We build vacuum process chambers and need a large pneumatic angle valve to shut each chamber off from its high-vacuum pump. The valves we buy now arrive late and cost too much, so we want our own.

1. One port faces down and one sideways, at 90°. Both mate with CF 13.25 inch flanges: 336.5 mm across, 28.4 mm thick, 30 bolts of 3/8 inch on a 306.3 mm circle, gasket recess 294.5 mm, knife edge on 288.3 mm and 0.65 mm below the face.
2. Port faces lie no more than 300 mm from the crossing of the port axes. Total height above the lower port face is at most 820 mm, and mass at most 100 kg.
3. Working range is 1e-8 to 1000 mbar. Leakage through body or seat stays below 5e-9 mbar l/s. No threads, grease or coatings may lie in the vacuum.
4. Open, it passes at least 1,300 l/s of air in molecular flow.
5. Plant air is 4 to 6 bar, through 8 mm tube and our own solenoid valve. Each stroke takes 3 s at most.
6. At the lowest air pressure it must open against, and stay shut against, a 1.2 bar difference in either direction.
7. If drive air fails while both sides are evacuated, it must shut by itself. We can connect either port to the pump.
8. Life is 80,000 cycles before major repair.
9. The body is baked at 90 °C; the drive may reach 70 °C.
10. Seals are renewed with the body still in the line. A hoist is available.
11. We need 120 a year, at a works cost of no more than €6,000 each.
12. The maker is a vacuum vessel fabricator. It has no machine for pulling collars out of vessel walls, and there is no budget for casting patterns.

---

## What the pressures ask of the drive

A 248 mm bore needs a seal outside it. I put the seal on a 260 mm circle, which encloses 53,100 mm². A difference of 1.2 bar on that area is 0.12 × 53,100 = 6.4 kN. The drive must manage this on 4 bar, and its structure must carry 6 bar.

## Keeping air away from the moving stem

| Choice | Taken | Alternative | Why the alternative loses |
|---|---|---|---|
| Stem seal | Edge-welded bellows, 290 mm long when shut | Sliding ring | It drags air and grease into the vacuum |
| Bellows type | Edge-welded, stroke 47% of its stretched length | Formed, about 30% | 135 / 0.3 = 450 mm; the valve grows to 896 mm |
| Stroke | 135 mm | 62 mm | Curtain area equals the bore area, but only 45 mm of the side port's height lies below the disc |
| | | 265 mm, side port fully clear | At least 130 mm more bellows room and 130 mm more cylinder: 996 mm |
| Return | Double-acting air | Closing spring | About 7 kN of spring plus 5.9 kN of pressure needs a bore over 200 mm at 4 bar |
| Body | 3 mm sheet, welded | Casting with 10 mm walls | Needs patterns; about 20 kg more on shell and neck alone |

The disc stands over the lower port. Open, its underside is at 260 mm and the side axis at 266 mm, so it covers about half of the side port. That is the price of the height limit.

## Sizing the piston with the bellows included

The bellows is 200 mm outside and 154 mm inside. On its mean diameter of 177 mm, the atmosphere inside pushes the disc shut with 0.1013 × 24,600 = 2.5 kN when the body is evacuated.

- **Opening, 1.2 bar in the side port and vacuum below:** 0.12 × (53,100 − 24,600) + 2,490 = 5.9 kN, plus about 0.2 kN of weight. A 140 mm piston on a 30 mm stem pulls 5.9 kN at 4 bar, which is short of this 6.1 kN even before seal friction. A 160 mm piston pulls 0.4 × 19,400 = 7.8 kN.
- **Staying shut, 1.2 bar below and vacuum at the side:** 8.0 + 2.5 − 6.4 = 4.1 kN. Weight and the stretched bellows bring this to about 4.0 kN. I estimate that the seat O-ring needs 3 kN to reach its metal stop.

At 6 bar the stem's weakest section, the 17.5 mm seal groove, carries 11,640 / 240 = 48 MPa from the air load. The lock nut's 80 Nm adds a preload of about 80,000 / (0.15 × 20) = 27 kN, alone 111 MPa. Together they reach at most 159 MPa, below the 205 MPa yield strength of 304. The air load swings the stress by at most ±24 MPa. A notch factor of 4 makes this ±96 MPa, and 304 endures about ±140 MPa even at a mean stress equal to its yield strength.

## A bellows that stays straight

The bellows has 86 folds of 0.5 mm diaphragms in 17-4PH, and each fold moves 135 / 86 = 1.6 mm. It is free at 240 mm and works from 290 to 155 mm, well above its solid height of 86 mm.

Air inside would bow so long a bellows. A PTFE-coated sleeve with 1 mm of radial play supports the upper half, and ends 4.6 mm above the open disc's boss.

The stem runs in a bush at the bottom of a long guide and in the piston's wear band. Their centres are 220 mm apart when shut and 355 mm when open, so the bellows carries no side load. A slot under the bonnet lets its inside breathe.

## Metal stops at both seals

The seat O-ring is 5 mm cord in a 3.9 mm deep dovetail, squeezed 22% when disc meets seat. The piston is then still 4 mm above its base, so the seat always takes the load. Opening ends when a polyurethane bumper meets the cap.

The bonnet ring is 4 mm cord in 3 mm of height, squeezed 25%. The bonnet seats on the flange face, so bolt torque does not set the squeeze.

## Where steel is needed and where it is not

Everything that vacuum touches is stainless steel, apart from two FKM rings. Bonnet and cylinder base are on the air side. In steel they would add about 16 kg and bring the valve to 102 kg, so they are aluminium.

The cost aim keeps the body to rolled sheet and turned rings, with one drawn piece. Only the bellows uses a costlier steel.

| Pieces | Material | Process | What it asks of the shape |
|---|---|---|---|
| Shell, neck | 304 | Cut flat, roll, weld the seam, round | 3 mm wall; cut girth sets the diameter |
| Side tube | 304 | Draw with a saddle foot, mill the rim | Even wall, R8 blend, butt seam in the shell |
| CF flanges, seat ring, top flange | 304 | Turn from plate; finish seal faces after welding | Sockets to locate tubes |
| Disc, bellows plate | 304 | Turn from plate | 1.2 mm weld lips, blind threads |
| Bellows | 17-4PH | Stamp and edge-weld diaphragms | No twist in service |
| Sleeve | 6061-T6 | Turn from tube, PTFE coat | Tapered nose |
| Stem | 304 | Turn, mill flats, grind | Thread reliefs, seal lead-in |
| Bonnet, guide, base, piston | 6061-T6 | Turn, drill; anodise the bonnet | Fits cut in one chucking |
| Cylinder tube, cap, foot, boss | 304 | Turn, weld, hone | Stock in the bore |
| Bumper | Polyurethane | Cut from sheet | Flat ring |

O-rings, bush, wear band, air fittings and fasteners are bought.

## Building it as a body and an insert

1. Weld flange, neck, seat ring, shell, side tube, side flange and top flange. Turn seat, top face and knife edges afterwards, so that weld distortion is cut away.
2. Lock the stem into the disc. Weld the bellows to disc and plate, drop in the sleeve and press in the seat O-ring.
3. Slide on the bonnet with its guide and bush, then the base. Fix them with eight M8 screws into the bellows plate.
4. Fit piston, washers and lock nut, holding the disc so that no torque reaches the bellows. Bolt on the cylinder.
5. Lay in the bonnet ring. Lower the insert with air under the piston, which holds the disc off the seat, and tighten twelve M10 bolts.

For service the same twelve bolts release the whole insert.

## Check against the brief

| Need | Verdict |
|---|---|
| 1. Ports | Met: 90° and the given flange sizes |
| 2. Size and mass | Met: 266 of 300 mm to each face, 736 of 820 mm high, 86.4 of 100 kg |
| 3. Vacuum and leakage | Clean surfaces met: threads, grease and coatings are on the air side. Pressure and leakage to be tested |
| 4. Flow | To be tested; estimate 1,500 l/s |
| 5. Air supply and stroke time | Met for 4 to 6 bar and 8 mm tube, with a 5/2 solenoid valve, which the buyer must confirm; cylinder hoop stress is 0.6 × 160 / (2 × 3.85) = 12 MPa where the pressurised wall is thinnest. Time to be tested: 2.7 litres pass 6 mm drillings |
| 6. 1.2 bar either way | Opening met: 7.8 kN against 6.1 kN. Shut: 4.0 kN is left for the ring; tightness to be tested |
| 7. Air failure | Closing force is about 2.3 kN at the seat, before seal friction, which is short of the 3 kN for the metal stop. The ring's squeeze at this force must be calculated, and a softer ring chosen if it is too small; closing and tightness to be tested |
| 8. 80,000 cycles | To be tested; estimate 120,000 |
| 9. Temperatures | To be tested |
| 10. Service in line | Open: the insert lifts out, but two lugs for the hoist must still be added to the model, clamped under opposite cylinder bolts |
| 11. Volume and cost | Processes suit 120 a year; not costed: the €6,000 stays open until bellows, side tube and machining are quoted |
| 12. Maker's limits | No pulled collar, no casting. Open: the side tube needs a press and dies, which the maker may have to buy in |

Points still open:

- The pump goes on the bottom port, so venting the chamber presses the disc tighter. With no drive air, atmosphere below and vacuum at the side lift the disc: 5.4 kN against 2.5 kN. The buyer must say whether this can happen; a plant that risks it needs an air reservoir and a check valve.
- With neither air nor vacuum, the valve does not seal. If the buyer needs it to, a latch must be added.
- The side tube may thin at its deep ears when drawn. The first pieces must be measured.
- The bellows' spring rate is uncertain, between about 3 and 7 N/mm. The lower half has no sleeve, so its squirm pressure at 3 N/mm must be calculated first, and its stability belongs in the life test.

design.py (build123d, millimetres) builds the pieces and their assembly, and ends with product, the parts list, where each made piece names the folder of its shop programs. Its other words: bodies: what moves as one, the first standing still; joins: how the copies of a body hold; joints: a tree, each at 0 in the pose drawn; holds_by: the pair that keeps a setting, or hand, or load; flexible: thin and springy; stops: copies that meet at the end of a range; springs: their two ends; order: each copy with the way it comes from, and how far; show: about six seconds of the product at work; stands: false if it is held, hung or bolted down; mounted: what a wall, door or bench holds; yearly: how many are made in a year; spec: the ratings, loads, sizes and flows of such a product; tolerances: datums, sizes and fits that matter, by piece.

FILE: design.py
"""Bellows-sealed vacuum angle valve, 250 mm, with a double-acting air cylinder. It stands shut."""
from math import radians, tan

from build123d import *


EDGE, BREAK = 0.5, 0.2  # chamfer on handled edges and lead-ins, and on small steps
RIM_EDGE = 1  # chamfer on the rims of flanges
WELD_PLAY, TUBE_PLAY = 0.3, 0.6  # on the diameter of a welded fit, and of a socket for a tube's end
SPIGOT_PLAY, PILOT_PLAY = 0.1, 0.03
LEAD_L, LEAD = 3, 1  # lead-in that a seal passes: length, rise
BOSS_AT, PORT_AT, VENT_AT = 135, 124, 105  # bearings of the two air ports and the vent

# Port flanges: CF 13.25 inch (CF275), for 3/8 inch bolts and a copper gasket
PORT = 266  # axis crossing to each port face
CF_D, CF_T, CF_BORE = 336.5, 28.4, 252
CF_HOLES, CF_HOLE_D, CF_PCD = 30, 9.9, 306.3
CF_RECESS_D, CF_FLOOR = 294.5, 1.2  # gasket recess
KNIFE_D, KNIFE_Z, KNIFE_OUT, KNIFE_IN = 288.3, 0.65, 20, 70  # tip and flank angles, turned to Ra 0.8
CF_TUBE_Z = 9  # the tube ends this far under the face
CF_RELIEF_D, CF_RELIEF, CF_LIP_D, CF_LIP_R = 286, 3.5, 257, 3  # weld relief in the back

# Body
WALL, TUBE_D, SHELL_D = 3, 254, 306
BORE, SHELL_BORE = TUBE_D - 2 * WALL, SHELL_D - 2 * WALL
BLEND_R = 8  # round the root of the side tube
OPENING_W, OPENING_H = 258, 272  # the butt seam round that blend
SOCKET = 3  # depth of the weld sockets
SEAT_RING_Z, SEAT_RIM_T, SEAT_RIM_R = 110, 6, 5
SEAT_SPIGOT_H, SEAT_H, SEAT_D = 12, 15, 284
TOP_Z, TOP_D, TOP_T = 456, 356, 20
TOP_BORE, TOP_RECESS_D, TOP_RECESS, PLATE_PLAY = 286, 308, 5.2, 0.2  # the recess centres the insert

# Disc, bellows and stem
DISC_D, DISC_T, DISC_RIM_D, DISC_RIM_H, DISC_R = 280, 20, 266, 22, 3
DISC_H, DISC_TAP, DISC_DRILL = 38, 26, 29  # boss on its back and the stem's blind thread
DOVETAIL_MOUTH, DOVETAIL_DEPTH, DOVETAIL_ANGLE, DOVETAIL_R = 4, 3.9, 60, 0.4  # mouth before its lips are rounded
DOVETAIL_ENTRY_D = 10  # lets the cutter in, the trapped gas out and a pick under the ring
BELLOWS_D, BELLOWS_BORE = 200, 154
SLEEVE_D, SLEEVE_BORE, SLEEVE_L = 152, 145, 170  # keeps the bellows straight with the atmosphere inside it
SLEEVE_RIM_T, SLEEVE_PLAY, SLEEVE_NOSE_D, SLEEVE_NOSE_L = 4, 0.4, 148, 5
LIP_T, LIP_GROOVE_W, LIP_GROOVE_D = 1.2, 3, 194  # weld lips for the bellows
PLATE_D, PLATE_RIM_T, PLATE_T, PLATE_H = 284, 5, 18, 23
PLATE_RECESS_D = 160  # takes the sleeve's rim and the bonnet's spigot
PLATE_TAP, PLATE_DRILL = 12.5, 15  # blind from the air side
STEM_D, STEM_PLAY, STROKE = 30, 0.03, 135
STEM_THREAD, STEM_PITCH, STEM_FOOT_L, STEM_NUT_L = 20, 1.5, 23, 30
STEM_RELIEF_D, STEM_RELIEF_W, STEM_CHAMFER = 17.7, 3, 1.2
STEM_FLATS, STEM_FLATS_L, STEM_FLATS_Z = 24, 11, 4  # spanner flats at the foot, where no bush or seal passes

# Bonnet, stem guide and cylinder base
BONNET_T, BONNET_BOLTS, BONNET_PCD = 20, 12, 326
BONNET_SPIGOT_H = 3  # centres the bellows plate
VENT_W, VENT_DEPTH, VENT_R = 16, 4, 60  # the bellows breathes through this slot
GUIDE_D, GUIDE_BORE, GUIDE_L = 56, 32, 176  # it reaches down inside the bellows
GUIDE_SEAT_D, GUIDE_PRESS, COLLAR_D, COLLAR_T, COLLAR_SINK = 60, 0.06, 70, 6, 6.2
BASE_D, BASE_T = 222, 24
BASE_SPIGOT_H, ROD_HOLE_D, BASE_WELL_D, BASE_WELL = 11, 30.4, 42, 3  # the well clears the piston's washer
BASE_SCREWS, BASE_PCD = 8, 186  # under the cylinder's foot, through base and bonnet into the bellows plate
SCREW_SINK_D, SCREW_SINK = 15, 9
BUSH_D, BUSH_L = 34, 30  # housing M7, to keep its grip in warm aluminium
AIR_D, AIR_RISER_R, AIR_SPOT_D, AIR_SPOT = 6, 65, 20, 1
G_D, G_PITCH, G_CORE, G_STUD, G_TAP, G_DRILL = 13.16, 1.337, 11.8, 7, 10, 14  # G1/4, ISO 228

# Cylinder and piston
CYL_D, CYL_L, CAP_T, CAP_R = 170, 210, 6, 5
CYL_BORE, CYL_STEP_D, CAP_SPIGOT_H = 160, 168, 12  # the thick cap keeps bending off its seam
FOOT_D, FOOT_T, FOOT_H, FOOT_R = 220, 16, 19.5, 3
FOOT_BOLTS, FOOT_PCD, FOOT_START = 8, 198, 22.5
BOSS_D, BOSS_L, BOSS_Z = 22, 14, 184
PISTON_D, PISTON_RIM_H, PISTON_BOSS_D, PISTON_H = 159, 28, 110, 44
PISTON_BORE, PISTON_WEB, PISTON_WELL_D, PISTON_GAP = 20.5, 14, 52, 4
BAND_D, BAND_W, BAND_Z, BAND_T, BAND_PLAY = 156.9, 9.7, 15, 1.5, 0.2  # wear band and its groove
BAND_GAP = 5  # between the band's ends, which grow when warm
BUMPER_D, BUMPER_BORE, BUMPER_T, BUMPER_SINK, BUMPER_PLAY = 100, 60, 6, 2, 0.5

# O-rings: bore and cord; then their grooves: floor diameter or depth, width, height of the lower flank
SEAT_SEAL, SEAT_CORD = 255, 5
TOP_SEAL, TOP_CORD, TOP_GROOVE, TOP_GROOVE_W = 292, 4, 3, 5.2
ROD_CORD, ROD_GROOVE_D, ROD_GROOVE_W, ROD_GROOVE_Z = 3.5, 35.8, 4.3, 17
BASE_SEAL, BASE_CORD, BASE_GROOVE_W, BASE_GROOVE_Z = 155, 3.1, 4.1, 28
PISTON_SEAL, PISTON_CORD, PISTON_GROOVE_D, PISTON_GROOVE_W, PISTON_GROOVE_Z = 150, 5.7, 150.4, 6.6, 4
STEM_SEAL, STEM_CORD, STEM_GROOVE_W, STEM_GROOVE_Z = 17.5, 2, 2.65, 9

# Fasteners: thread, pitch, clearance hole; washers: outside, bore, thickness
M8, M8_PITCH, M8_CLEAR, M8_CORE = 8, 1.25, 9, 6.8
M10, M10_PITCH, M10_CLEAR, M10_CORE = 10, 1.5, 11, 8.5
WASHER_M8, WASHER_M10, WASHER_M20 = (16, 8.4, 1.6), (20, 10.5, 2), (37, 21, 3)
SPRING_WASHER, SPLIT = (16, 10.2, 2.5), 1

# Heights in the product, and the lengths that follow from them
SHELL_Z = SEAT_RING_Z + SEAT_RIM_T
SEAT_Z = SEAT_RING_Z + SEAT_H
STEM_Z = SEAT_Z + DISC_H
BONNET_Z = TOP_Z + TOP_T
BASE_Z = BONNET_Z + BONNET_T
CYL_Z = BASE_Z + BASE_T
PISTON_Z = CYL_Z + BASE_SPIGOT_H + PISTON_GAP
BONNET_BOLT_Z = BASE_Z + WASHER_M10[2] + SPRING_WASHER[2]
NECK_L = SEAT_RING_Z + SOCKET - CF_TUBE_Z
SHELL_L = TOP_Z + SOCKET - SHELL_Z
SIDE_L = PORT - CF_TUBE_Z
BELLOWS_L = BONNET_Z - PLATE_H - STEM_Z
PLATE_RECESS = BONNET_SPIGOT_H + SLEEVE_PLAY + SLEEVE_RIM_T
SLEEVE_Z = BONNET_Z - PLATE_RECESS + SLEEVE_RIM_T - SLEEVE_L
STEM_L = PISTON_Z - WASHER_M20[2] - STEM_Z
STEM_NECK_END = PISTON_Z + PISTON_WEB - 1 - STEM_Z
STEM_END = PISTON_Z + PISTON_WEB + STEM_NUT_L - STEM_Z
BASE_H = BASE_T + BASE_SPIGOT_H
TOP_GROOVE_D, TOP_GROOVE_Z = TOP_SEAL + 2 * TOP_GROOVE_W, TOP_T - PLATE_RIM_T - TOP_GROOVE
SEAT_CIRCLE = SEAT_SEAL + SEAT_CORD
DOVETAIL_FLOOR = DOVETAIL_MOUTH + 2 * DOVETAIL_DEPTH / tan(radians(DOVETAIL_ANGLE))

# Half sections as (diameter, z)
KNIFE_RECESS = [(CF_BORE, 0), (CF_RECESS_D, 0),
                (CF_RECESS_D, KNIFE_Z + (CF_RECESS_D - KNIFE_D) / 2 * tan(radians(KNIFE_OUT))), (KNIFE_D, KNIFE_Z),
                (KNIFE_D - 2 * (CF_FLOOR - KNIFE_Z) / tan(radians(KNIFE_IN)), CF_FLOOR), (CF_BORE, CF_FLOOR)]
DOVETAIL = [(SEAT_CIRCLE - DOVETAIL_MOUTH, 0), (SEAT_CIRCLE + DOVETAIL_MOUTH, 0),
            (SEAT_CIRCLE + DOVETAIL_FLOOR, DOVETAIL_DEPTH), (SEAT_CIRCLE - DOVETAIL_FLOOR, DOVETAIL_DEPTH)]
TOP_GLAND = [(TOP_SEAL, TOP_T), (TOP_SEAL, TOP_GROOVE_Z), (TOP_GROOVE_D, TOP_GROOVE_Z), (TOP_GROOVE_D, TOP_T)]

CUT = Mode.SUBTRACT


def turned(section, mode=Mode.ADD):
    """Revolves a half section of (diameter, z) about the Z axis."""
    with BuildSketch(Plane.XZ) as half:
        Polygon(*[(d / 2, z) for d, z in section], align=None)
    revolve(half.sketch, Axis.Z, mode=mode)


def ring(outside, bore, z, height, mode=Mode.ADD):
    """A ring, or with no bore a disc, from z upward."""
    turned([(bore, z), (outside, z), (outside, z + height), (bore, z + height)], mode)


def rims(piece, *places):
    """The circular edges at the given (diameter, z)."""
    return [edge for edge in piece.edges().filter_by(GeomType.CIRCLE) for d, z in places
            if abs(edge.radius - d / 2) < 0.01 and (edge.arc_center - Vector(0, 0, z)).length < 0.01]


def radial(radius, z, bearing):
    """A place on a round wall, its Z axis pointing outward."""
    return Rot(0, 0, bearing) * Pos(radius, 0, z) * Rot(0, 90, 0)


BASE_PORT = radial(BASE_D / 2 - AIR_SPOT, BASE_T / 2, PORT_AT)
BOSS_SEAT = radial(CYL_D / 2 - AIR_SPOT, BOSS_Z, BOSS_AT)
AIR_WAY_L = BASE_D / 2 - AIR_SPOT - AIR_RISER_R + AIR_D


def make_cf_flange():
    with BuildPart() as flange:
        ring(CF_D, CF_BORE, 0, CF_T)
        turned(KNIFE_RECESS, CUT)
        ring(TUBE_D + TUBE_PLAY, 0, CF_TUBE_Z, CF_T, CUT)
        ring(CF_RELIEF_D, CF_LIP_D, CF_T - CF_RELIEF, CF_RELIEF, CUT)
        fillet(rims(flange, (CF_LIP_D, CF_T - CF_RELIEF)), CF_LIP_R)
        chamfer(rims(flange, (CF_D, 0), (CF_D, CF_T)), RIM_EDGE)
        with PolarLocations(CF_PCD / 2, CF_HOLES):
            Hole(CF_HOLE_D / 2)
    return flange.part


def make_neck():
    with BuildPart() as neck:
        ring(TUBE_D, BORE, 0, NECK_L)
    return neck.part


def make_seat_ring():
    spigot = SHELL_BORE - TUBE_PLAY
    with BuildPart() as seat:
        ring(SHELL_D, BORE, 0, SEAT_RIM_T)
        ring(spigot, BORE, 0, SEAT_SPIGOT_H)
        ring(SEAT_D, BORE, 0, SEAT_H)  # the sealing land stands clear of the shell's seam
        ring(TUBE_D + TUBE_PLAY, 0, 0, SOCKET, CUT)
        fillet(rims(seat, (SHELL_D, 0)), SEAT_RIM_R)
        chamfer(rims(seat, (spigot, SEAT_SPIGOT_H), (SEAT_D, SEAT_H), (BORE, SEAT_H)), EDGE)
    return seat.part


def tee(inset, reach, height=SHELL_L):
    """Shell and side tube as one blended solid about the crossing of their axes, inset from their outside."""
    with BuildPart() as solid:
        Cylinder(SHELL_D / 2 - inset, height, rotation=(0, 0, 180))
        with BuildSketch(Plane.YZ):
            Circle(TUBE_D / 2 - inset)
        extrude(amount=reach)
        fillet(solid.edges().filter_by(GeomType.BSPLINE), BLEND_R + inset)
    return solid.part


def opening(play):
    """The side opening of the shell about the same point, its edge square to the wall."""
    with BuildPart() as core:
        with BuildSketch(Plane.YZ):
            Ellipse((OPENING_W + play) / 2, (OPENING_H + play) / 2)
        extrude(amount=SHELL_D)
        Cylinder(SHELL_BORE / 2, SHELL_L, rotation=(0, 0, 180), mode=Mode.INTERSECT)
    with BuildPart() as plug:
        thicken(core.faces().filter_by(GeomType.CYLINDER)[0], 2 * WALL, both=True)
    return plug.part


def make_shell():
    with BuildPart() as shell:
        ring(SHELL_D, SHELL_BORE, SHELL_Z - PORT, SHELL_L)
        add(opening(WELD_PLAY), mode=CUT)
    return shell.part


def make_side_tube():
    # Drawn with a saddle foot that lies flush in the shell's opening, in place of a collar pulled from the shell
    with BuildPart() as tube:
        add(tee(0, SIDE_L))
        add(tee(WALL, SIDE_L), mode=CUT)
        with BuildPart(mode=CUT):
            Cylinder(SHELL_D / 2 + WALL / 2, SHELL_L)
            add(opening(0), mode=CUT)
    return tube.part


def make_top_flange():
    # The bonnet seats on its face; the bellows plate stays clear of the recess's floor, which vents the gland
    with BuildPart() as flange:
        ring(TOP_D, TOP_BORE, 0, TOP_T)
        ring(SHELL_D + TUBE_PLAY, 0, 0, SOCKET, CUT)
        ring(TOP_RECESS_D, 0, TOP_T - TOP_RECESS, TOP_RECESS, CUT)
        turned(TOP_GLAND, CUT)
        chamfer(rims(flange, (TOP_D, 0), (TOP_D, TOP_T), (TOP_RECESS_D, TOP_T)), EDGE)
        with PolarLocations(BONNET_PCD / 2, BONNET_BOLTS):
            Hole(M10 / 2)
    return flange.part


def make_disc():
    with BuildPart() as disc:
        ring(DISC_D, 0, 0, DISC_RIM_H)
        ring(DISC_RIM_D, 0, DISC_T, DISC_RIM_H, CUT)
        ring(BELLOWS_D, 0, 0, DISC_H)
        ring(BELLOWS_D, LIP_GROOVE_D, DISC_H - LIP_T - LIP_GROOVE_W, LIP_GROOVE_W, CUT)
        fillet(rims(disc, (DISC_D, DISC_RIM_H)), DISC_R)
        chamfer(rims(disc, (DISC_D, 0)), EDGE)
        turned(DOVETAIL, CUT)
        fillet(rims(disc, *DOVETAIL[:2]), DOVETAIL_R)
        with Locations((SEAT_CIRCLE / 2, 0, DOVETAIL_DEPTH / 2)):
            Cylinder(DOVETAIL_ENTRY_D / 2, DOVETAIL_DEPTH, mode=CUT)
        with Locations((0, 0, DISC_H)):
            Hole(STEM_THREAD / 2, DISC_TAP)
            Hole((STEM_THREAD - STEM_PITCH) / 2, DISC_DRILL)
    return disc.part


def make_bellows():
    # A stack of edge-welded diaphragms, drawn as the room that it takes
    with BuildPart() as bellows:
        ring(BELLOWS_D, BELLOWS_BORE, 0, BELLOWS_L)
    return bellows.part


def make_bellows_plate():
    rim = TOP_RECESS_D - PLATE_PLAY
    with BuildPart() as plate:
        ring(BELLOWS_D, BELLOWS_BORE, 0, PLATE_H)
        ring(PLATE_D, BELLOWS_BORE, PLATE_H - PLATE_T, PLATE_T)
        ring(rim, BELLOWS_BORE, PLATE_H - PLATE_RIM_T, PLATE_RIM_T)
        ring(BELLOWS_D, LIP_GROOVE_D, LIP_T, LIP_GROOVE_W, CUT)
        ring(PLATE_RECESS_D, 0, PLATE_H - PLATE_RECESS, PLATE_RECESS, CUT)
        chamfer(rims(plate, (rim, PLATE_H), (PLATE_RECESS_D, PLATE_H)), EDGE)
        chamfer(rims(plate, (rim, PLATE_H - PLATE_RIM_T), (PLATE_D, PLATE_H - PLATE_T)), RIM_EDGE)
        with Locations((0, 0, PLATE_H)), PolarLocations(BASE_PCD / 2, BASE_SCREWS):
            Hole(M8 / 2, PLATE_TAP)
            Hole(M8_CORE / 2, PLATE_DRILL)
    return plate.part


def make_bellows_sleeve():
    # Hangs on the air side, its rim shut in by the bonnet; the nose leads the folds on as the valve opens
    rim = PLATE_RECESS_D - SLEEVE_PLAY
    with BuildPart() as sleeve:
        ring(SLEEVE_D, SLEEVE_BORE, 0, SLEEVE_L)
        ring(rim, SLEEVE_BORE, SLEEVE_L - SLEEVE_RIM_T, SLEEVE_RIM_T)
        turned([(SLEEVE_NOSE_D, 0), (SLEEVE_D, 0), (SLEEVE_D, SLEEVE_NOSE_L)], CUT)
        chamfer(rims(sleeve, (rim, SLEEVE_L - SLEEVE_RIM_T), (rim, SLEEVE_L)), EDGE)
    return sleeve.part


def make_stem():
    shank, neck = STEM_D - STEM_PLAY, PISTON_BORE - STEM_PLAY
    with BuildPart() as stem:
        turned([(0, 0), (shank, 0), (shank, STEM_L - LEAD_L), (shank - 2 * LEAD, STEM_L), (0, STEM_L)])
        ring(STEM_THREAD, 0, -STEM_FOOT_L, STEM_FOOT_L)  # set in the disc with thread lock, on the air side
        ring(neck, 0, STEM_L, STEM_NECK_END - STEM_L)
        ring(STEM_THREAD, 0, STEM_NECK_END, STEM_END - STEM_NECK_END)
        chamfer(rims(stem, (STEM_THREAD, -STEM_FOOT_L), (STEM_THREAD, STEM_END)), STEM_CHAMFER)
        chamfer(rims(stem, (neck, STEM_NECK_END)), BREAK)
        chamfer(rims(stem, (shank, 0)), EDGE)
        for z in (-STEM_RELIEF_W, STEM_NECK_END):
            ring(STEM_THREAD, STEM_RELIEF_D, z, STEM_RELIEF_W, CUT)
        ring(PISTON_BORE, STEM_SEAL, STEM_L + STEM_GROOVE_Z, STEM_GROOVE_W, CUT)
        with BuildSketch(Plane.XY.offset(STEM_FLATS_Z)):
            Circle(STEM_D)
            Rectangle(STEM_D, STEM_FLATS, mode=CUT)
        extrude(amount=STEM_FLATS_L, mode=CUT)
    return stem.part


def make_bonnet():
    spigot = PLATE_RECESS_D - SPIGOT_PLAY
    with BuildPart() as bonnet:
        ring(TOP_D, GUIDE_SEAT_D, 0, BONNET_T)
        ring(spigot, GUIDE_SEAT_D, -BONNET_SPIGOT_H, BONNET_SPIGOT_H)
        chamfer(rims(bonnet, (TOP_D, BONNET_T), (GUIDE_SEAT_D, BONNET_T)), RIM_EDGE)
        chamfer(rims(bonnet, (TOP_D, 0), (spigot, -BONNET_SPIGOT_H)), EDGE)
        with PolarLocations(BONNET_PCD / 2, BONNET_BOLTS):
            Hole(M10_CLEAR / 2)
        with PolarLocations(BASE_PCD / 2, BASE_SCREWS):
            Hole(M8_CLEAR / 2)
        with BuildSketch(Rot(0, 0, VENT_AT)):
            SlotCenterPoint((TOP_D / 2, 0), (VENT_R, 0), VENT_W)
        extrude(amount=VENT_DEPTH, both=True, mode=CUT)
    return bonnet.part


def make_stem_guide():
    # Shrunk into the bonnet; its collar centres the cylinder base, which shuts it in
    seat, collar = GUIDE_SEAT_D + GUIDE_PRESS, COLLAR_D - PILOT_PLAY
    seat_l = BONNET_T + BONNET_SPIGOT_H
    with BuildPart() as guide:
        ring(GUIDE_D, GUIDE_BORE, -GUIDE_L, GUIDE_L)
        ring(seat, GUIDE_BORE, -seat_l, seat_l)
        ring(collar, GUIDE_BORE, 0, COLLAR_T)
        ring(BUSH_D, 0, -GUIDE_L, BUSH_L, CUT)
        chamfer(rims(guide, (GUIDE_D, -GUIDE_L), (BUSH_D, -GUIDE_L), (seat, -seat_l), (collar, COLLAR_T)), EDGE)
    return guide.part


def make_cylinder_base():
    spigot = CYL_BORE - SPIGOT_PLAY
    with BuildPart() as base:
        ring(BASE_D, ROD_HOLE_D, 0, BASE_T)
        ring(spigot, ROD_HOLE_D, BASE_T, BASE_SPIGOT_H)
        ring(COLLAR_D, 0, 0, COLLAR_SINK, CUT)
        ring(BASE_WELL_D, 0, BASE_H - BASE_WELL, BASE_WELL, CUT)
        ring(ROD_GROOVE_D, 0, ROD_GROOVE_Z, ROD_GROOVE_W, CUT)
        ring(CYL_BORE, BASE_SEAL, BASE_GROOVE_Z, BASE_GROOVE_W, CUT)
        chamfer(rims(base, (BASE_D, 0), (BASE_D, BASE_T), (spigot, BASE_H), (COLLAR_D, 0)), EDGE)
        with PolarLocations(FOOT_PCD / 2, FOOT_BOLTS, FOOT_START):
            Hole(M8 / 2)
        with Locations((0, 0, BASE_T)), PolarLocations(BASE_PCD / 2, BASE_SCREWS):
            CounterBoreHole(M8_CLEAR / 2, SCREW_SINK_D / 2, SCREW_SINK)
        with BuildSketch(Plane(BASE_PORT)):  # the port that opens the valve
            Circle(AIR_SPOT_D / 2)
        extrude(amount=2 * AIR_SPOT, mode=CUT)
        with Locations(BASE_PORT):
            Hole(G_D / 2, G_TAP)
            Hole(G_CORE / 2, G_DRILL)
            Hole(AIR_D / 2, AIR_WAY_L)
        with Locations((0, 0, BASE_H)), PolarLocations(AIR_RISER_R, 1, PORT_AT):
            Hole(M8_CORE / 2, BASE_H - BASE_T / 2)
    return base.part


def make_cylinder_tube():
    with BuildPart() as tube:
        ring(CYL_D, CYL_BORE, 0, CYL_L)
        ring(CYL_D, CYL_STEP_D - WELD_PLAY, 0, FOOT_H, CUT)
        turned([(CYL_BORE, 0), (CYL_BORE + 2 * LEAD, 0), (CYL_BORE, LEAD_L)], CUT)
        with BuildSketch(Plane(BOSS_SEAT)):  # the port that shuts the valve
            Circle(BOSS_D / 2)
        extrude(amount=2 * AIR_SPOT, mode=CUT)
        with Locations(BOSS_SEAT):
            Hole(AIR_D / 2, CYL_D - CYL_BORE)
    return tube.part


def make_cylinder_foot():
    with BuildPart() as foot:
        ring(FOOT_D, CYL_STEP_D, 0, FOOT_T)
        ring(CYL_D, CYL_STEP_D, 0, FOOT_H)
        fillet(rims(foot, (CYL_D, FOOT_T)), FOOT_R)
        chamfer(rims(foot, (FOOT_D, FOOT_T)), RIM_EDGE)
        chamfer(rims(foot, (FOOT_D, 0)), EDGE)
        with PolarLocations(FOOT_PCD / 2, FOOT_BOLTS, FOOT_START):
            Hole(M8_CLEAR / 2)
    return foot.part


def make_cylinder_cap():
    spigot = CYL_BORE - SPIGOT_PLAY
    with BuildPart() as cap:
        ring(CYL_D, 0, 0, CAP_T)
        ring(spigot, 0, -CAP_SPIGOT_H, CAP_SPIGOT_H)
        fillet(rims(cap, (CYL_D, CAP_T)), CAP_R)
        chamfer(rims(cap, (spigot, -CAP_SPIGOT_H)), EDGE)
    return cap.part


def make_port_boss():
    with BuildPart() as boss:
        ring(BOSS_D - WELD_PLAY, G_CORE, 0, BOSS_L)
        chamfer(rims(boss, (BOSS_D - WELD_PLAY, BOSS_L)), EDGE)
        with Locations((0, 0, BOSS_L)):
            Hole(G_D / 2, G_TAP)
    return boss.part


def make_piston():
    with BuildPart() as piston:
        ring(PISTON_D, PISTON_BORE, 0, PISTON_RIM_H)
        ring(PISTON_BOSS_D, PISTON_BORE, 0, PISTON_H)
        ring(PISTON_WELL_D, 0, PISTON_WEB, PISTON_H, CUT)
        ring(BUMPER_D + BUMPER_PLAY, 0, PISTON_H - BUMPER_SINK, BUMPER_SINK, CUT)
        ring(PISTON_D, PISTON_GROOVE_D, PISTON_GROOVE_Z, PISTON_GROOVE_W, CUT)
        ring(PISTON_D, BAND_D, BAND_Z, BAND_W, CUT)
        turned([(PISTON_BORE, 0), (PISTON_BORE + 2 * LEAD, 0), (PISTON_BORE, LEAD_L)], CUT)
        chamfer(rims(piston, (PISTON_D, 0), (PISTON_D, PISTON_RIM_H), (PISTON_BOSS_D, PISTON_H)), EDGE)
    return piston.part


def make_bumper():
    with BuildPart() as bumper:
        ring(BUMPER_D, BUMPER_BORE, 0, BUMPER_T)
    return bumper.part


def make_washer(outside, bore, height):
    with BuildPart() as washer:
        ring(outside, bore, 0, height)
    return washer.part


def make_split_ring(outside, bore, height, gap=SPLIT):
    """Spring washer and wear band, as fitted."""
    with BuildPart() as split_ring:
        ring(outside, bore, 0, height)
        with Locations((0, outside / 2, height / 2)):
            Box(gap, outside, height, mode=CUT)
    return split_ring.part


def make_guide_bush():
    # Sold oversize with a butt joint, drawn as pressed in
    with BuildPart() as bush:
        ring(BUSH_D, STEM_D, 0, BUSH_L)
        chamfer(rims(bush, (BUSH_D, 0), (BUSH_D, BUSH_L)), EDGE)
    return bush.part


def make_o_ring(bore, cord):
    # 70 Shore A; squeezed in its groove, but drawn round
    with BuildPart() as seal:
        Torus((bore + cord) / 2, cord / 2)
    return seal.part


def hexagon(flats, height):
    """A hexagon on z = 0, its upper corners turned off at 30 degrees."""
    with BuildSketch() as outline:
        RegularPolygon(flats / 2, 6, major_radius=False)
    extrude(outline.sketch, height)
    turned([(0.95 * flats, height), (1.25 * flats, height - 0.15 * flats * tan(radians(30))), (1.25 * flats, height)], CUT)


def make_hex_bolt(d, length, flats, head):
    with BuildPart() as bolt:
        hexagon(flats, head)
        ring(d, 0, -length, length)
    return bolt.part


def make_base_screw(length=45, head=13, key=6, key_depth=4.4):
    with BuildPart() as screw:
        ring(head, 0, 0, M8)
        ring(M8, 0, -length, length)
        with BuildSketch(Plane.XY.offset(M8)):
            RegularPolygon(key / 2, 6, major_radius=False)
        extrude(amount=-key_depth, mode=CUT)
    return screw.part


def make_lock_nut(flats=30, height=18, collar=28, collar_height=6):
    with BuildPart() as nut:
        hexagon(flats, height)
        ring(collar, 0, height, collar_height)
        Hole(STEM_THREAD / 2)
    return nut.part


def make_air_fitting(flats=16, hex_height=5.5, body=13.8, height=21, tube=8, insert=18.5):
    # Body, release collar and the seal under the hexagon are drawn as one
    with BuildPart() as fitting:
        hexagon(flats, hex_height)
        ring(body, 0, 0, height)
        ring(G_D, 0, -G_STUD, G_STUD)
        with Locations((0, 0, height)):
            CounterBoreHole(AIR_D / 2, tube / 2, insert)
    return fitting.part


def bolt_circle(piece, circle, count, z, start=0):
    return [Pos(0, 0, z) * place * piece for place in PolarLocations(circle / 2, count, start, rotate=False)]


if __name__ == "__main__":
    cf_flange, fitting = make_cf_flange(), make_air_fitting()
    bonnet_bolt, cylinder_bolt = make_hex_bolt(M10, length=40, flats=16, head=6.4), make_hex_bolt(M8, length=35, flats=13, head=5.3)
    assembly = Compound(children=[
        Pos(0, 0, PORT) * make_shell(),  # Shell-1
        Pos(0, 0, 0) * cf_flange,  # CF flange-1
        Pos(PORT, 0, PORT) * Rot(0, -90, 0) * cf_flange,  # CF flange-2
        Pos(0, 0, CF_TUBE_Z) * make_neck(),  # Neck-1
        Pos(0, 0, SEAT_RING_Z) * make_seat_ring(),  # Seat ring-1
        Pos(0, 0, PORT) * make_side_tube(),  # Side tube-1
        Pos(0, 0, TOP_Z) * make_top_flange(),  # Top flange-1
        Pos(0, 0, BONNET_Z - PLATE_RIM_T - TOP_GROOVE / 2) * make_o_ring(TOP_SEAL, TOP_CORD),  # Bonnet O-ring-1
        Pos(0, 0, SEAT_Z) * make_disc(),  # Disc-1
        Pos(0, 0, SEAT_Z + DOVETAIL_DEPTH - SEAT_CORD / 2) * make_o_ring(SEAT_SEAL, SEAT_CORD),  # Seat O-ring-1
        Pos(0, 0, STEM_Z) * make_bellows(),  # Bellows-1
        Pos(0, 0, BONNET_Z - PLATE_H) * make_bellows_plate(),  # Bellows plate-1
        Pos(0, 0, SLEEVE_Z) * make_bellows_sleeve(),  # Bellows sleeve-1
        Pos(0, 0, STEM_Z) * make_stem(),  # Stem-1
        Pos(0, 0, BONNET_Z) * make_bonnet(),  # Bonnet-1
        *bolt_circle(make_washer(*WASHER_M10), BONNET_PCD, BONNET_BOLTS, BASE_Z),  # Bonnet washer
        *bolt_circle(make_split_ring(*SPRING_WASHER), BONNET_PCD, BONNET_BOLTS, BASE_Z + WASHER_M10[2]),  # Spring washer
        *bolt_circle(bonnet_bolt, BONNET_PCD, BONNET_BOLTS, BONNET_BOLT_Z),  # Bonnet bolt
        Pos(0, 0, BASE_Z) * make_cylinder_base(),  # Cylinder base-1
        *bolt_circle(make_base_screw(), BASE_PCD, BASE_SCREWS, CYL_Z - SCREW_SINK),  # Base screw
        Pos(0, 0, BASE_Z) * make_stem_guide(),  # Stem guide-1
        Pos(0, 0, BASE_Z - GUIDE_L) * make_guide_bush(),  # Guide bush-1
        Pos(0, 0, BASE_Z + ROD_GROOVE_Z + ROD_CORD / 2) * make_o_ring(STEM_D, ROD_CORD),  # Rod O-ring-1
        Pos(0, 0, BASE_Z + BASE_GROOVE_Z + BASE_GROOVE_W / 2) * make_o_ring(BASE_SEAL, BASE_CORD),  # Base O-ring-1
        Pos(0, 0, PISTON_Z) * make_piston(),  # Piston-1
        Pos(0, 0, STEM_Z + STEM_L + STEM_GROOVE_Z + STEM_GROOVE_W / 2) * make_o_ring(STEM_SEAL, STEM_CORD),  # Stem O-ring-1
        Pos(0, 0, PISTON_Z + PISTON_GROOVE_Z + PISTON_GROOVE_W / 2) * make_o_ring(PISTON_SEAL, PISTON_CORD),  # Piston O-ring-1
        Pos(0, 0, PISTON_Z + BAND_Z) * make_split_ring(BAND_D + 2 * BAND_T, BAND_D, BAND_W - BAND_PLAY, BAND_GAP),  # Wear band-1
        Pos(0, 0, PISTON_Z + PISTON_H - BUMPER_SINK) * make_bumper(),  # Bumper-1
        *[Pos(0, 0, z) * make_washer(*WASHER_M20) for z in (STEM_Z + STEM_L, PISTON_Z + PISTON_WEB)],  # Piston washer
        Pos(0, 0, PISTON_Z + PISTON_WEB + WASHER_M20[2]) * make_lock_nut(),  # Lock nut-1
        Pos(0, 0, CYL_Z) * make_cylinder_tube(),  # Cylinder tube-1
        Pos(0, 0, CYL_Z) * make_cylinder_foot(),  # Cylinder foot-1
        Pos(0, 0, CYL_Z + CYL_L) * make_cylinder_cap(),  # Cylinder cap-1
        Pos(0, 0, CYL_Z) * BOSS_SEAT * make_port_boss(),  # Port boss-1
        *bolt_circle(make_washer(*WASHER_M8), FOOT_PCD, FOOT_BOLTS, CYL_Z + FOOT_T, FOOT_START),  # Cylinder washer
        *bolt_circle(cylinder_bolt, FOOT_PCD, FOOT_BOLTS, CYL_Z + FOOT_T + WASHER_M8[2], FOOT_START),  # Cylinder bolt
        Pos(0, 0, BASE_Z) * BASE_PORT * fitting,  # Air fitting-1
        Pos(0, 0, CYL_Z) * BOSS_SEAT * Pos(0, 0, BOSS_L) * fitting,  # Air fitting-2
    ])

STEEL, ALUMINIUM, URETHANE = "stainless steel 304", "aluminium 6061-T6", "rubber PU"
BELLOWS_STEEL = "stainless steel 17-4PH"
UP, DOWN, SIDE = [0, 0, 1], [0, 0, -1], [1, 0, 0]
BOSS_WAY, PORT_WAY = list(Plane(BOSS_SEAT).z_dir), list(Plane(BASE_PORT).z_dir)


def made(folder, material=STEEL, finish="stainless", **more):
    return {"folder": folder, "material": material, "finish": finish, **more}


def fastener(name, material=STEEL):
    return {"bought": name, "material": material, "finish": "stainless"}


def o_ring(bore, cord):
    return {"bought": f"ORING {bore}x{cord}", "material": "rubber FKM", "finish": "black rubber"}


def stem_thread(male, start, end):
    return {"male": male, "d": STEM_THREAD, "pitch": STEM_PITCH, "from": [0, 0, start], "to": [0, 0, end]}


def fit(d, z, size, ra=1.6):
    return {"at": [d / 2, 0, z], "size": size, "ra": ra}


def level(d, z, place, ra=0.8):
    return {"at": [0, -d / 2, z], "place": place, "ra": ra}


def limits(*features):
    return {"general": "ISO 2768-mK", "features": list(features)}


def copies(name, count):
    return [f"{name}-{k + 1}" for k in range(count)]


def put(*names, way=UP, travel=60):
    return {"put": list(names), "from": way, "travel": travel}


product = {
    "name": "Large pneumatic CF angle valve",
    "yearly": 120,
    "pieces": {
        "Shell": made("shell"),
        "CF flange": made("cf_flange"),
        "Neck": made("neck"),
        "Seat ring": made("seat_ring"),
        "Side tube": made("side_tube"),
        "Top flange": made("top_flange"),
        "Disc": made("disc", threads=[stem_thread(False, DISC_H, DISC_H - DISC_TAP)]),
        "Bellows": made("bellows", BELLOWS_STEEL),
        "Bellows plate": made("bellows_plate"),
        "Bellows sleeve": made("bellows_sleeve", ALUMINIUM, "dark grey PTFE coat"),
        "Stem": made("stem", threads=[stem_thread(True, -STEM_RELIEF_W, -STEM_FOOT_L),
                                      stem_thread(True, STEM_NECK_END + STEM_RELIEF_W, STEM_END)]),
        "Bonnet": made("bonnet", ALUMINIUM, "black anodised aluminium"),
        "Stem guide": made("stem_guide", ALUMINIUM, "aluminium"),
        "Cylinder base": made("cylinder_base", ALUMINIUM, "aluminium"),
        "Piston": made("piston", ALUMINIUM, "aluminium"),
        "Bumper": made("bumper", URETHANE, "black rubber"),
        "Cylinder tube": made("cylinder_tube"),
        "Cylinder foot": made("cylinder_foot"),
        "Cylinder cap": made("cylinder_cap"),
        "Port boss": made("port_boss"),
        "Seat O-ring": o_ring(SEAT_SEAL, SEAT_CORD),
        "Bonnet O-ring": o_ring(TOP_SEAL, TOP_CORD),
        "Rod O-ring": o_ring(STEM_D, ROD_CORD),
        "Base O-ring": o_ring(BASE_SEAL, BASE_CORD),
        "Piston O-ring": o_ring(PISTON_SEAL, PISTON_CORD),
        "Stem O-ring": o_ring(STEM_SEAL, STEM_CORD),
        "Guide bush": {"bought": "wrapped composite bush 30 x 34 x 30", "finish": "tin-plated steel", "grams": 45,
                       "material": "mild steel strip with sintered bronze and PTFE lining"},
        "Wear band": {"bought": "piston guide strip 9.5 x 1.5, filled PTFE", "material": "PTFE",
                      "finish": "brown plastic", "grams": 21, "flexible": True},
        "Air fitting": {"bought": "all-metal push-in pneumatic fitting G1/4, 8 mm tube, FKM seal, 16 bar, 150 C",
                        "material": "brass", "finish": "nickel", "grams": 23,
                        "threads": [{"male": True, "d": G_D, "pitch": G_PITCH, "from": [0, 0, 0], "to": [0, 0, -G_STUD]}]},
        "Bonnet bolt": fastener("ISO4017 M10x40"),
        "Bonnet washer": fastener("ISO7089 M10"),
        "Spring washer": fastener("spring lock washer M10, DIN 7980, square section, 10.2 x 16 x 2.5", "stainless spring steel 301"),
        "Cylinder bolt": fastener("ISO4017 M8x35"),
        "Cylinder washer": fastener("ISO7089 M8"),
        "Base screw": fastener("ISO4762 M8x45"),
        "Piston washer": fastener("ISO7089 M20"),
        "Lock nut": fastener("ISO10511 M20x1.5"),
    },
    "bodies": {"housing": ["Shell-1"],
               "poppet": ["Disc-1", "Seat O-ring-1", "Bellows-1", "Stem-1", "Stem O-ring-1", "Piston-1", "Piston O-ring-1",
                          "Wear band-1", "Bumper-1", "Piston washer-1", "Piston washer-2", "Lock nut-1"]},
    "joins": [
        # TIG, continuous on the vacuum side
        ["Neck-1", "CF flange-1", "weld"], ["Neck-1", "Seat ring-1", "weld"], ["Shell-1", "Seat ring-1", "weld"],
        ["Side tube-1", "CF flange-2", "weld"], ["Shell-1", "Top flange-1", "weld"],
        # TIG butt seam, fused right through and dressed flush
        ["Side tube-1", "Shell-1", "weld"],
        # Laser edge weld on the lip; the same weld to the plate's lip joins two bodies, so it stands under springs
        ["Bellows-1", "Disc-1", "weld"],
        # TIG, before the bore is honed
        ["Cylinder tube-1", "Cylinder foot-1", "weld"], ["Port boss-1", "Cylinder tube-1", "weld"],
        # Laser butt seam through the whole wall into the cap's spigot, dressed flush; the cylinder is proved at 10 bar
        ["Cylinder cap-1", "Cylinder tube-1", "weld"],
        ["Stem guide-1", "Bonnet-1", "press"], ["Guide bush-1", "Stem guide-1", "press"], ["Bumper-1", "Piston-1", "glue"],
    ],
    # Double acting with no spring or latch, as valves of this size are. If the air fails, the atmosphere in the bellows shuts
    # an evacuated valve with 2.3 kN, and venting the side port presses it tighter: the bottom port goes to the pump
    "joints": [{"name": "lift", "type": "slide", "on": "housing", "moves": "poppet", "at": [0, 0, BASE_Z], "axis": UP,
                "range": [0, STROKE], "holds_by": "load"}],
    "stops": [{"joint": "lift", "at": 0, "between": ["Disc-1", "Seat ring-1"]},
              {"joint": "lift", "at": STROKE, "between": ["Bumper-1", "Cylinder cap-1"]}],
    # The bellows is welded to plate and disc; it is stretched when the valve is shut and compressed when it is open
    "springs": [{"copy": "Bellows-1", "from": ["housing", [0, 0, STEM_Z + BELLOWS_L]], "to": ["poppet", [0, 0, STEM_Z]]}],
    # With thread lock: stem 120 Nm, base screws and cylinder bolts 18 Nm. With anti-seize: lock nut 80 Nm, bonnet bolts 30 Nm
    "order": [
        {"put": ["CF flange-1"]}, put("Neck-1"), put("Seat ring-1"), put("Shell-1"),
        put("Side tube-1", way=SIDE, travel=120), put("CF flange-2", way=SIDE), put("Top flange-1"),
        {"group": "cylinder", "steps": [
            {"put": ["Cylinder foot-1"]}, put("Cylinder tube-1"), put("Port boss-1", way=BOSS_WAY), put("Cylinder cap-1")]},
        {"group": "bonnet", "steps": [{"put": ["Bonnet-1"]}, put("Stem guide-1", travel=190), put("Guide bush-1", way=DOWN)]},
        {"group": "base", "steps": [
            {"put": ["Cylinder base-1"]}, put("Rod O-ring-1", way=DOWN), put("Base O-ring-1"), put("Air fitting-1", way=PORT_WAY)]},
        {"group": "piston", "steps": [
            {"put": ["Piston-1"]}, put("Piston O-ring-1", way=DOWN), put("Wear band-1"), put("Bumper-1")]},
        # A fitting cone takes the rod and stem O-rings over the stem's thread
        {"group": "insert", "steps": [
            {"put": ["Disc-1"]}, put("Stem-1"), put("Bellows-1", travel=430), put("Bellows plate-1", travel=140),
            put("Bellows sleeve-1", travel=290), put("Seat O-ring-1", way=DOWN), put("@bonnet", travel=270), put("@base", travel=100),
            put(*copies("Base screw", BASE_SCREWS)), put("Piston washer-1"), put("Stem O-ring-1"), put("@piston"),
            put("Piston washer-2"), put("Lock nut-1"), put("@cylinder", travel=90),
            put(*copies("Cylinder washer", FOOT_BOLTS), travel=220), put(*copies("Cylinder bolt", FOOT_BOLTS), travel=250),
            put("Air fitting-2", way=BOSS_WAY)]},
        # Air under the piston holds the disc off the seat while the insert is lowered and bolted down
        put("Bonnet O-ring-1"), put("@insert", travel=380),
        *[put(*copies(name, BONNET_BOLTS)) for name in ("Bonnet washer", "Spring washer", "Bonnet bolt")],
    ],
    "show": [{"move": {"lift": STROKE}, "seconds": 2.5}, {"move": {"lift": STROKE}, "seconds": 1},
             {"move": {"lift": 0}, "seconds": 2.5}],
    "stands": False,
    "mounted": copies("CF flange", 2),
    "spec": {
        "mates": [["CF flange-1", "CF275 flange", [0, 0, 0], DOWN], ["CF flange-2", "CF275 flange", [PORT, 0, PORT], SIDE],
                  *[[flange, f"PCD {CF_PCD}"] for flange in copies("CF flange", 2)]],
        "vacuum": ["Shell-1", "Neck-1", "Side tube-1", "Seat ring-1", "Top flange-1", "CF flange-1", "CF flange-2",
                   "Disc-1", "Bellows-1", "Bellows plate-1", "Seat O-ring-1", "Bonnet O-ring-1"],
        "mbar": 1e-9, "bake_c": 100, "bar": 6.4, "range_c": [5, 80], "celsius": [5, 100], "grams": 86400,
        "size": [PORT + TOP_D / 2, TOP_D, CYL_Z + CYL_L + CAP_T],
        # At 4 bar the piston pulls 7.8 kN; 1.2 bar on the disc is 6.4 kN
        "work": [{"drive": "lift", "by": "fluid", "out": "lift", "travel": STROKE, "newtons": 6400, "rated": 7760}],
        "loads": [{"in": "Cylinder tube-1", "bar": 6.4}, {"joint": "lift", "newtons": 12900}],
        "flows": [{"of": "vacuum", "bar": 1, "in": [0, 0, CF_T], "out": [PORT - CF_T, 0, PORT],
                   "open": {"lift": STROKE}, "shut": {"lift": 0}},
                  {"of": "air", "bar": 6.4, "in": (Pos(0, 0, BASE_Z) * BASE_PORT).position,
                   "out": [AIR_RISER_R, 0, PISTON_Z - PISTON_GAP / 2]},
                  {"of": "air", "bar": 6.4, "in": (Pos(0, 0, CYL_Z) * BOSS_SEAT).position, "out": [0, 0, CYL_Z + BOSS_Z]}],
    },
    "tolerances": {
        "CF flange": limits(fit(CF_RECESS_D, KNIFE_Z, "H9"), level((CF_BORE + KNIFE_D) / 2, CF_FLOOR, 0.05),
                            fit(TUBE_D + TUBE_PLAY, CF_T / 2, "H11", 3.2),
                            {**fit(CF_PCD, CF_T / 2, "H12", 3.2), "position": 0.2}),
        "Seat ring": limits(level(SEAT_CIRCLE, SEAT_H, 0.1, 0.4), fit(TUBE_D + TUBE_PLAY, SOCKET / 2, "H11", 3.2),
                            fit(SHELL_BORE - TUBE_PLAY, SEAT_RIM_T + 1, "h11", 3.2)),
        "Top flange": limits(level(TOP_SEAL + TOP_CORD, TOP_GROOVE_Z, 0.05), fit(TOP_RECESS_D, TOP_T - 2, "H9"),
                             fit(TOP_SEAL, TOP_GROOVE_Z + 1, "h11"), fit(TOP_GROOVE_D, TOP_GROOVE_Z + 1, "H11"),
                             fit(SHELL_D + TUBE_PLAY, SOCKET / 2, "H11", 3.2)),
        "Disc": limits(level(SEAT_CIRCLE, DOVETAIL_DEPTH, 0.05), fit(BELLOWS_D, DISC_H - LIP_T / 2, "h9")),
        "Bellows plate": limits(level(TOP_SEAL + TOP_CORD, PLATE_H - PLATE_RIM_T, 0.05), fit(BELLOWS_D, LIP_T / 2, "h9"),
                                fit(TOP_RECESS_D - PLATE_PLAY, PLATE_H - 2, "h9"), fit(PLATE_RECESS_D, PLATE_H - 2, "H9")),
        "Bonnet": limits(fit(GUIDE_SEAT_D, BONNET_T / 2, "H7"), fit(PLATE_RECESS_D - SPIGOT_PLAY, -1, "h9")),
        "Stem guide": limits(fit(GUIDE_SEAT_D + GUIDE_PRESS, -BONNET_T / 2, "js7"), fit(COLLAR_D - PILOT_PLAY, COLLAR_T / 2, "h8"),
                             fit(BUSH_D, BUSH_L / 2 - GUIDE_L, [-0.025, 0], 0.8)),
        "Stem": limits(fit(STEM_D - STEM_PLAY, STEM_L / 2, "h6", 0.4), fit(PISTON_BORE - STEM_PLAY, STEM_L + 1, "h8"),
                       fit(STEM_SEAL, STEM_L + STEM_GROOVE_Z + 1, "h9")),
        "Cylinder base": limits(fit(CYL_BORE - SPIGOT_PLAY, BASE_T + 1, "h8"), fit(CYL_BORE - SPIGOT_PLAY, BASE_H - 1, "h8"),
                                fit(BASE_SEAL, BASE_GROOVE_Z + 1, "h9"), fit(COLLAR_D, COLLAR_T / 2, "H8"),
                                fit(ROD_HOLE_D, ROD_GROOVE_Z - 1, "H9"), fit(ROD_GROOVE_D, ROD_GROOVE_Z + 1, "H9")),
        "Piston": limits(fit(PISTON_BORE, PISTON_WEB / 2, "H8"), fit(PISTON_D, BAND_Z - 1, "h9"), fit(BAND_D, BAND_Z + 1, "h8"),
                         fit(PISTON_GROOVE_D, PISTON_GROOVE_Z + 1, "h9")),
        "Cylinder tube": limits(fit(CYL_BORE, CYL_L / 2, "H8", 0.4), fit(CYL_STEP_D - WELD_PLAY, FOOT_H / 2, "h10", 3.2)),
        "Cylinder foot": limits(fit(CYL_STEP_D, FOOT_H / 2, "H10", 3.2)),
        "Cylinder cap": limits(fit(CYL_BORE - SPIGOT_PLAY, -CAP_SPIGOT_H / 2, "h9")),
    },
}
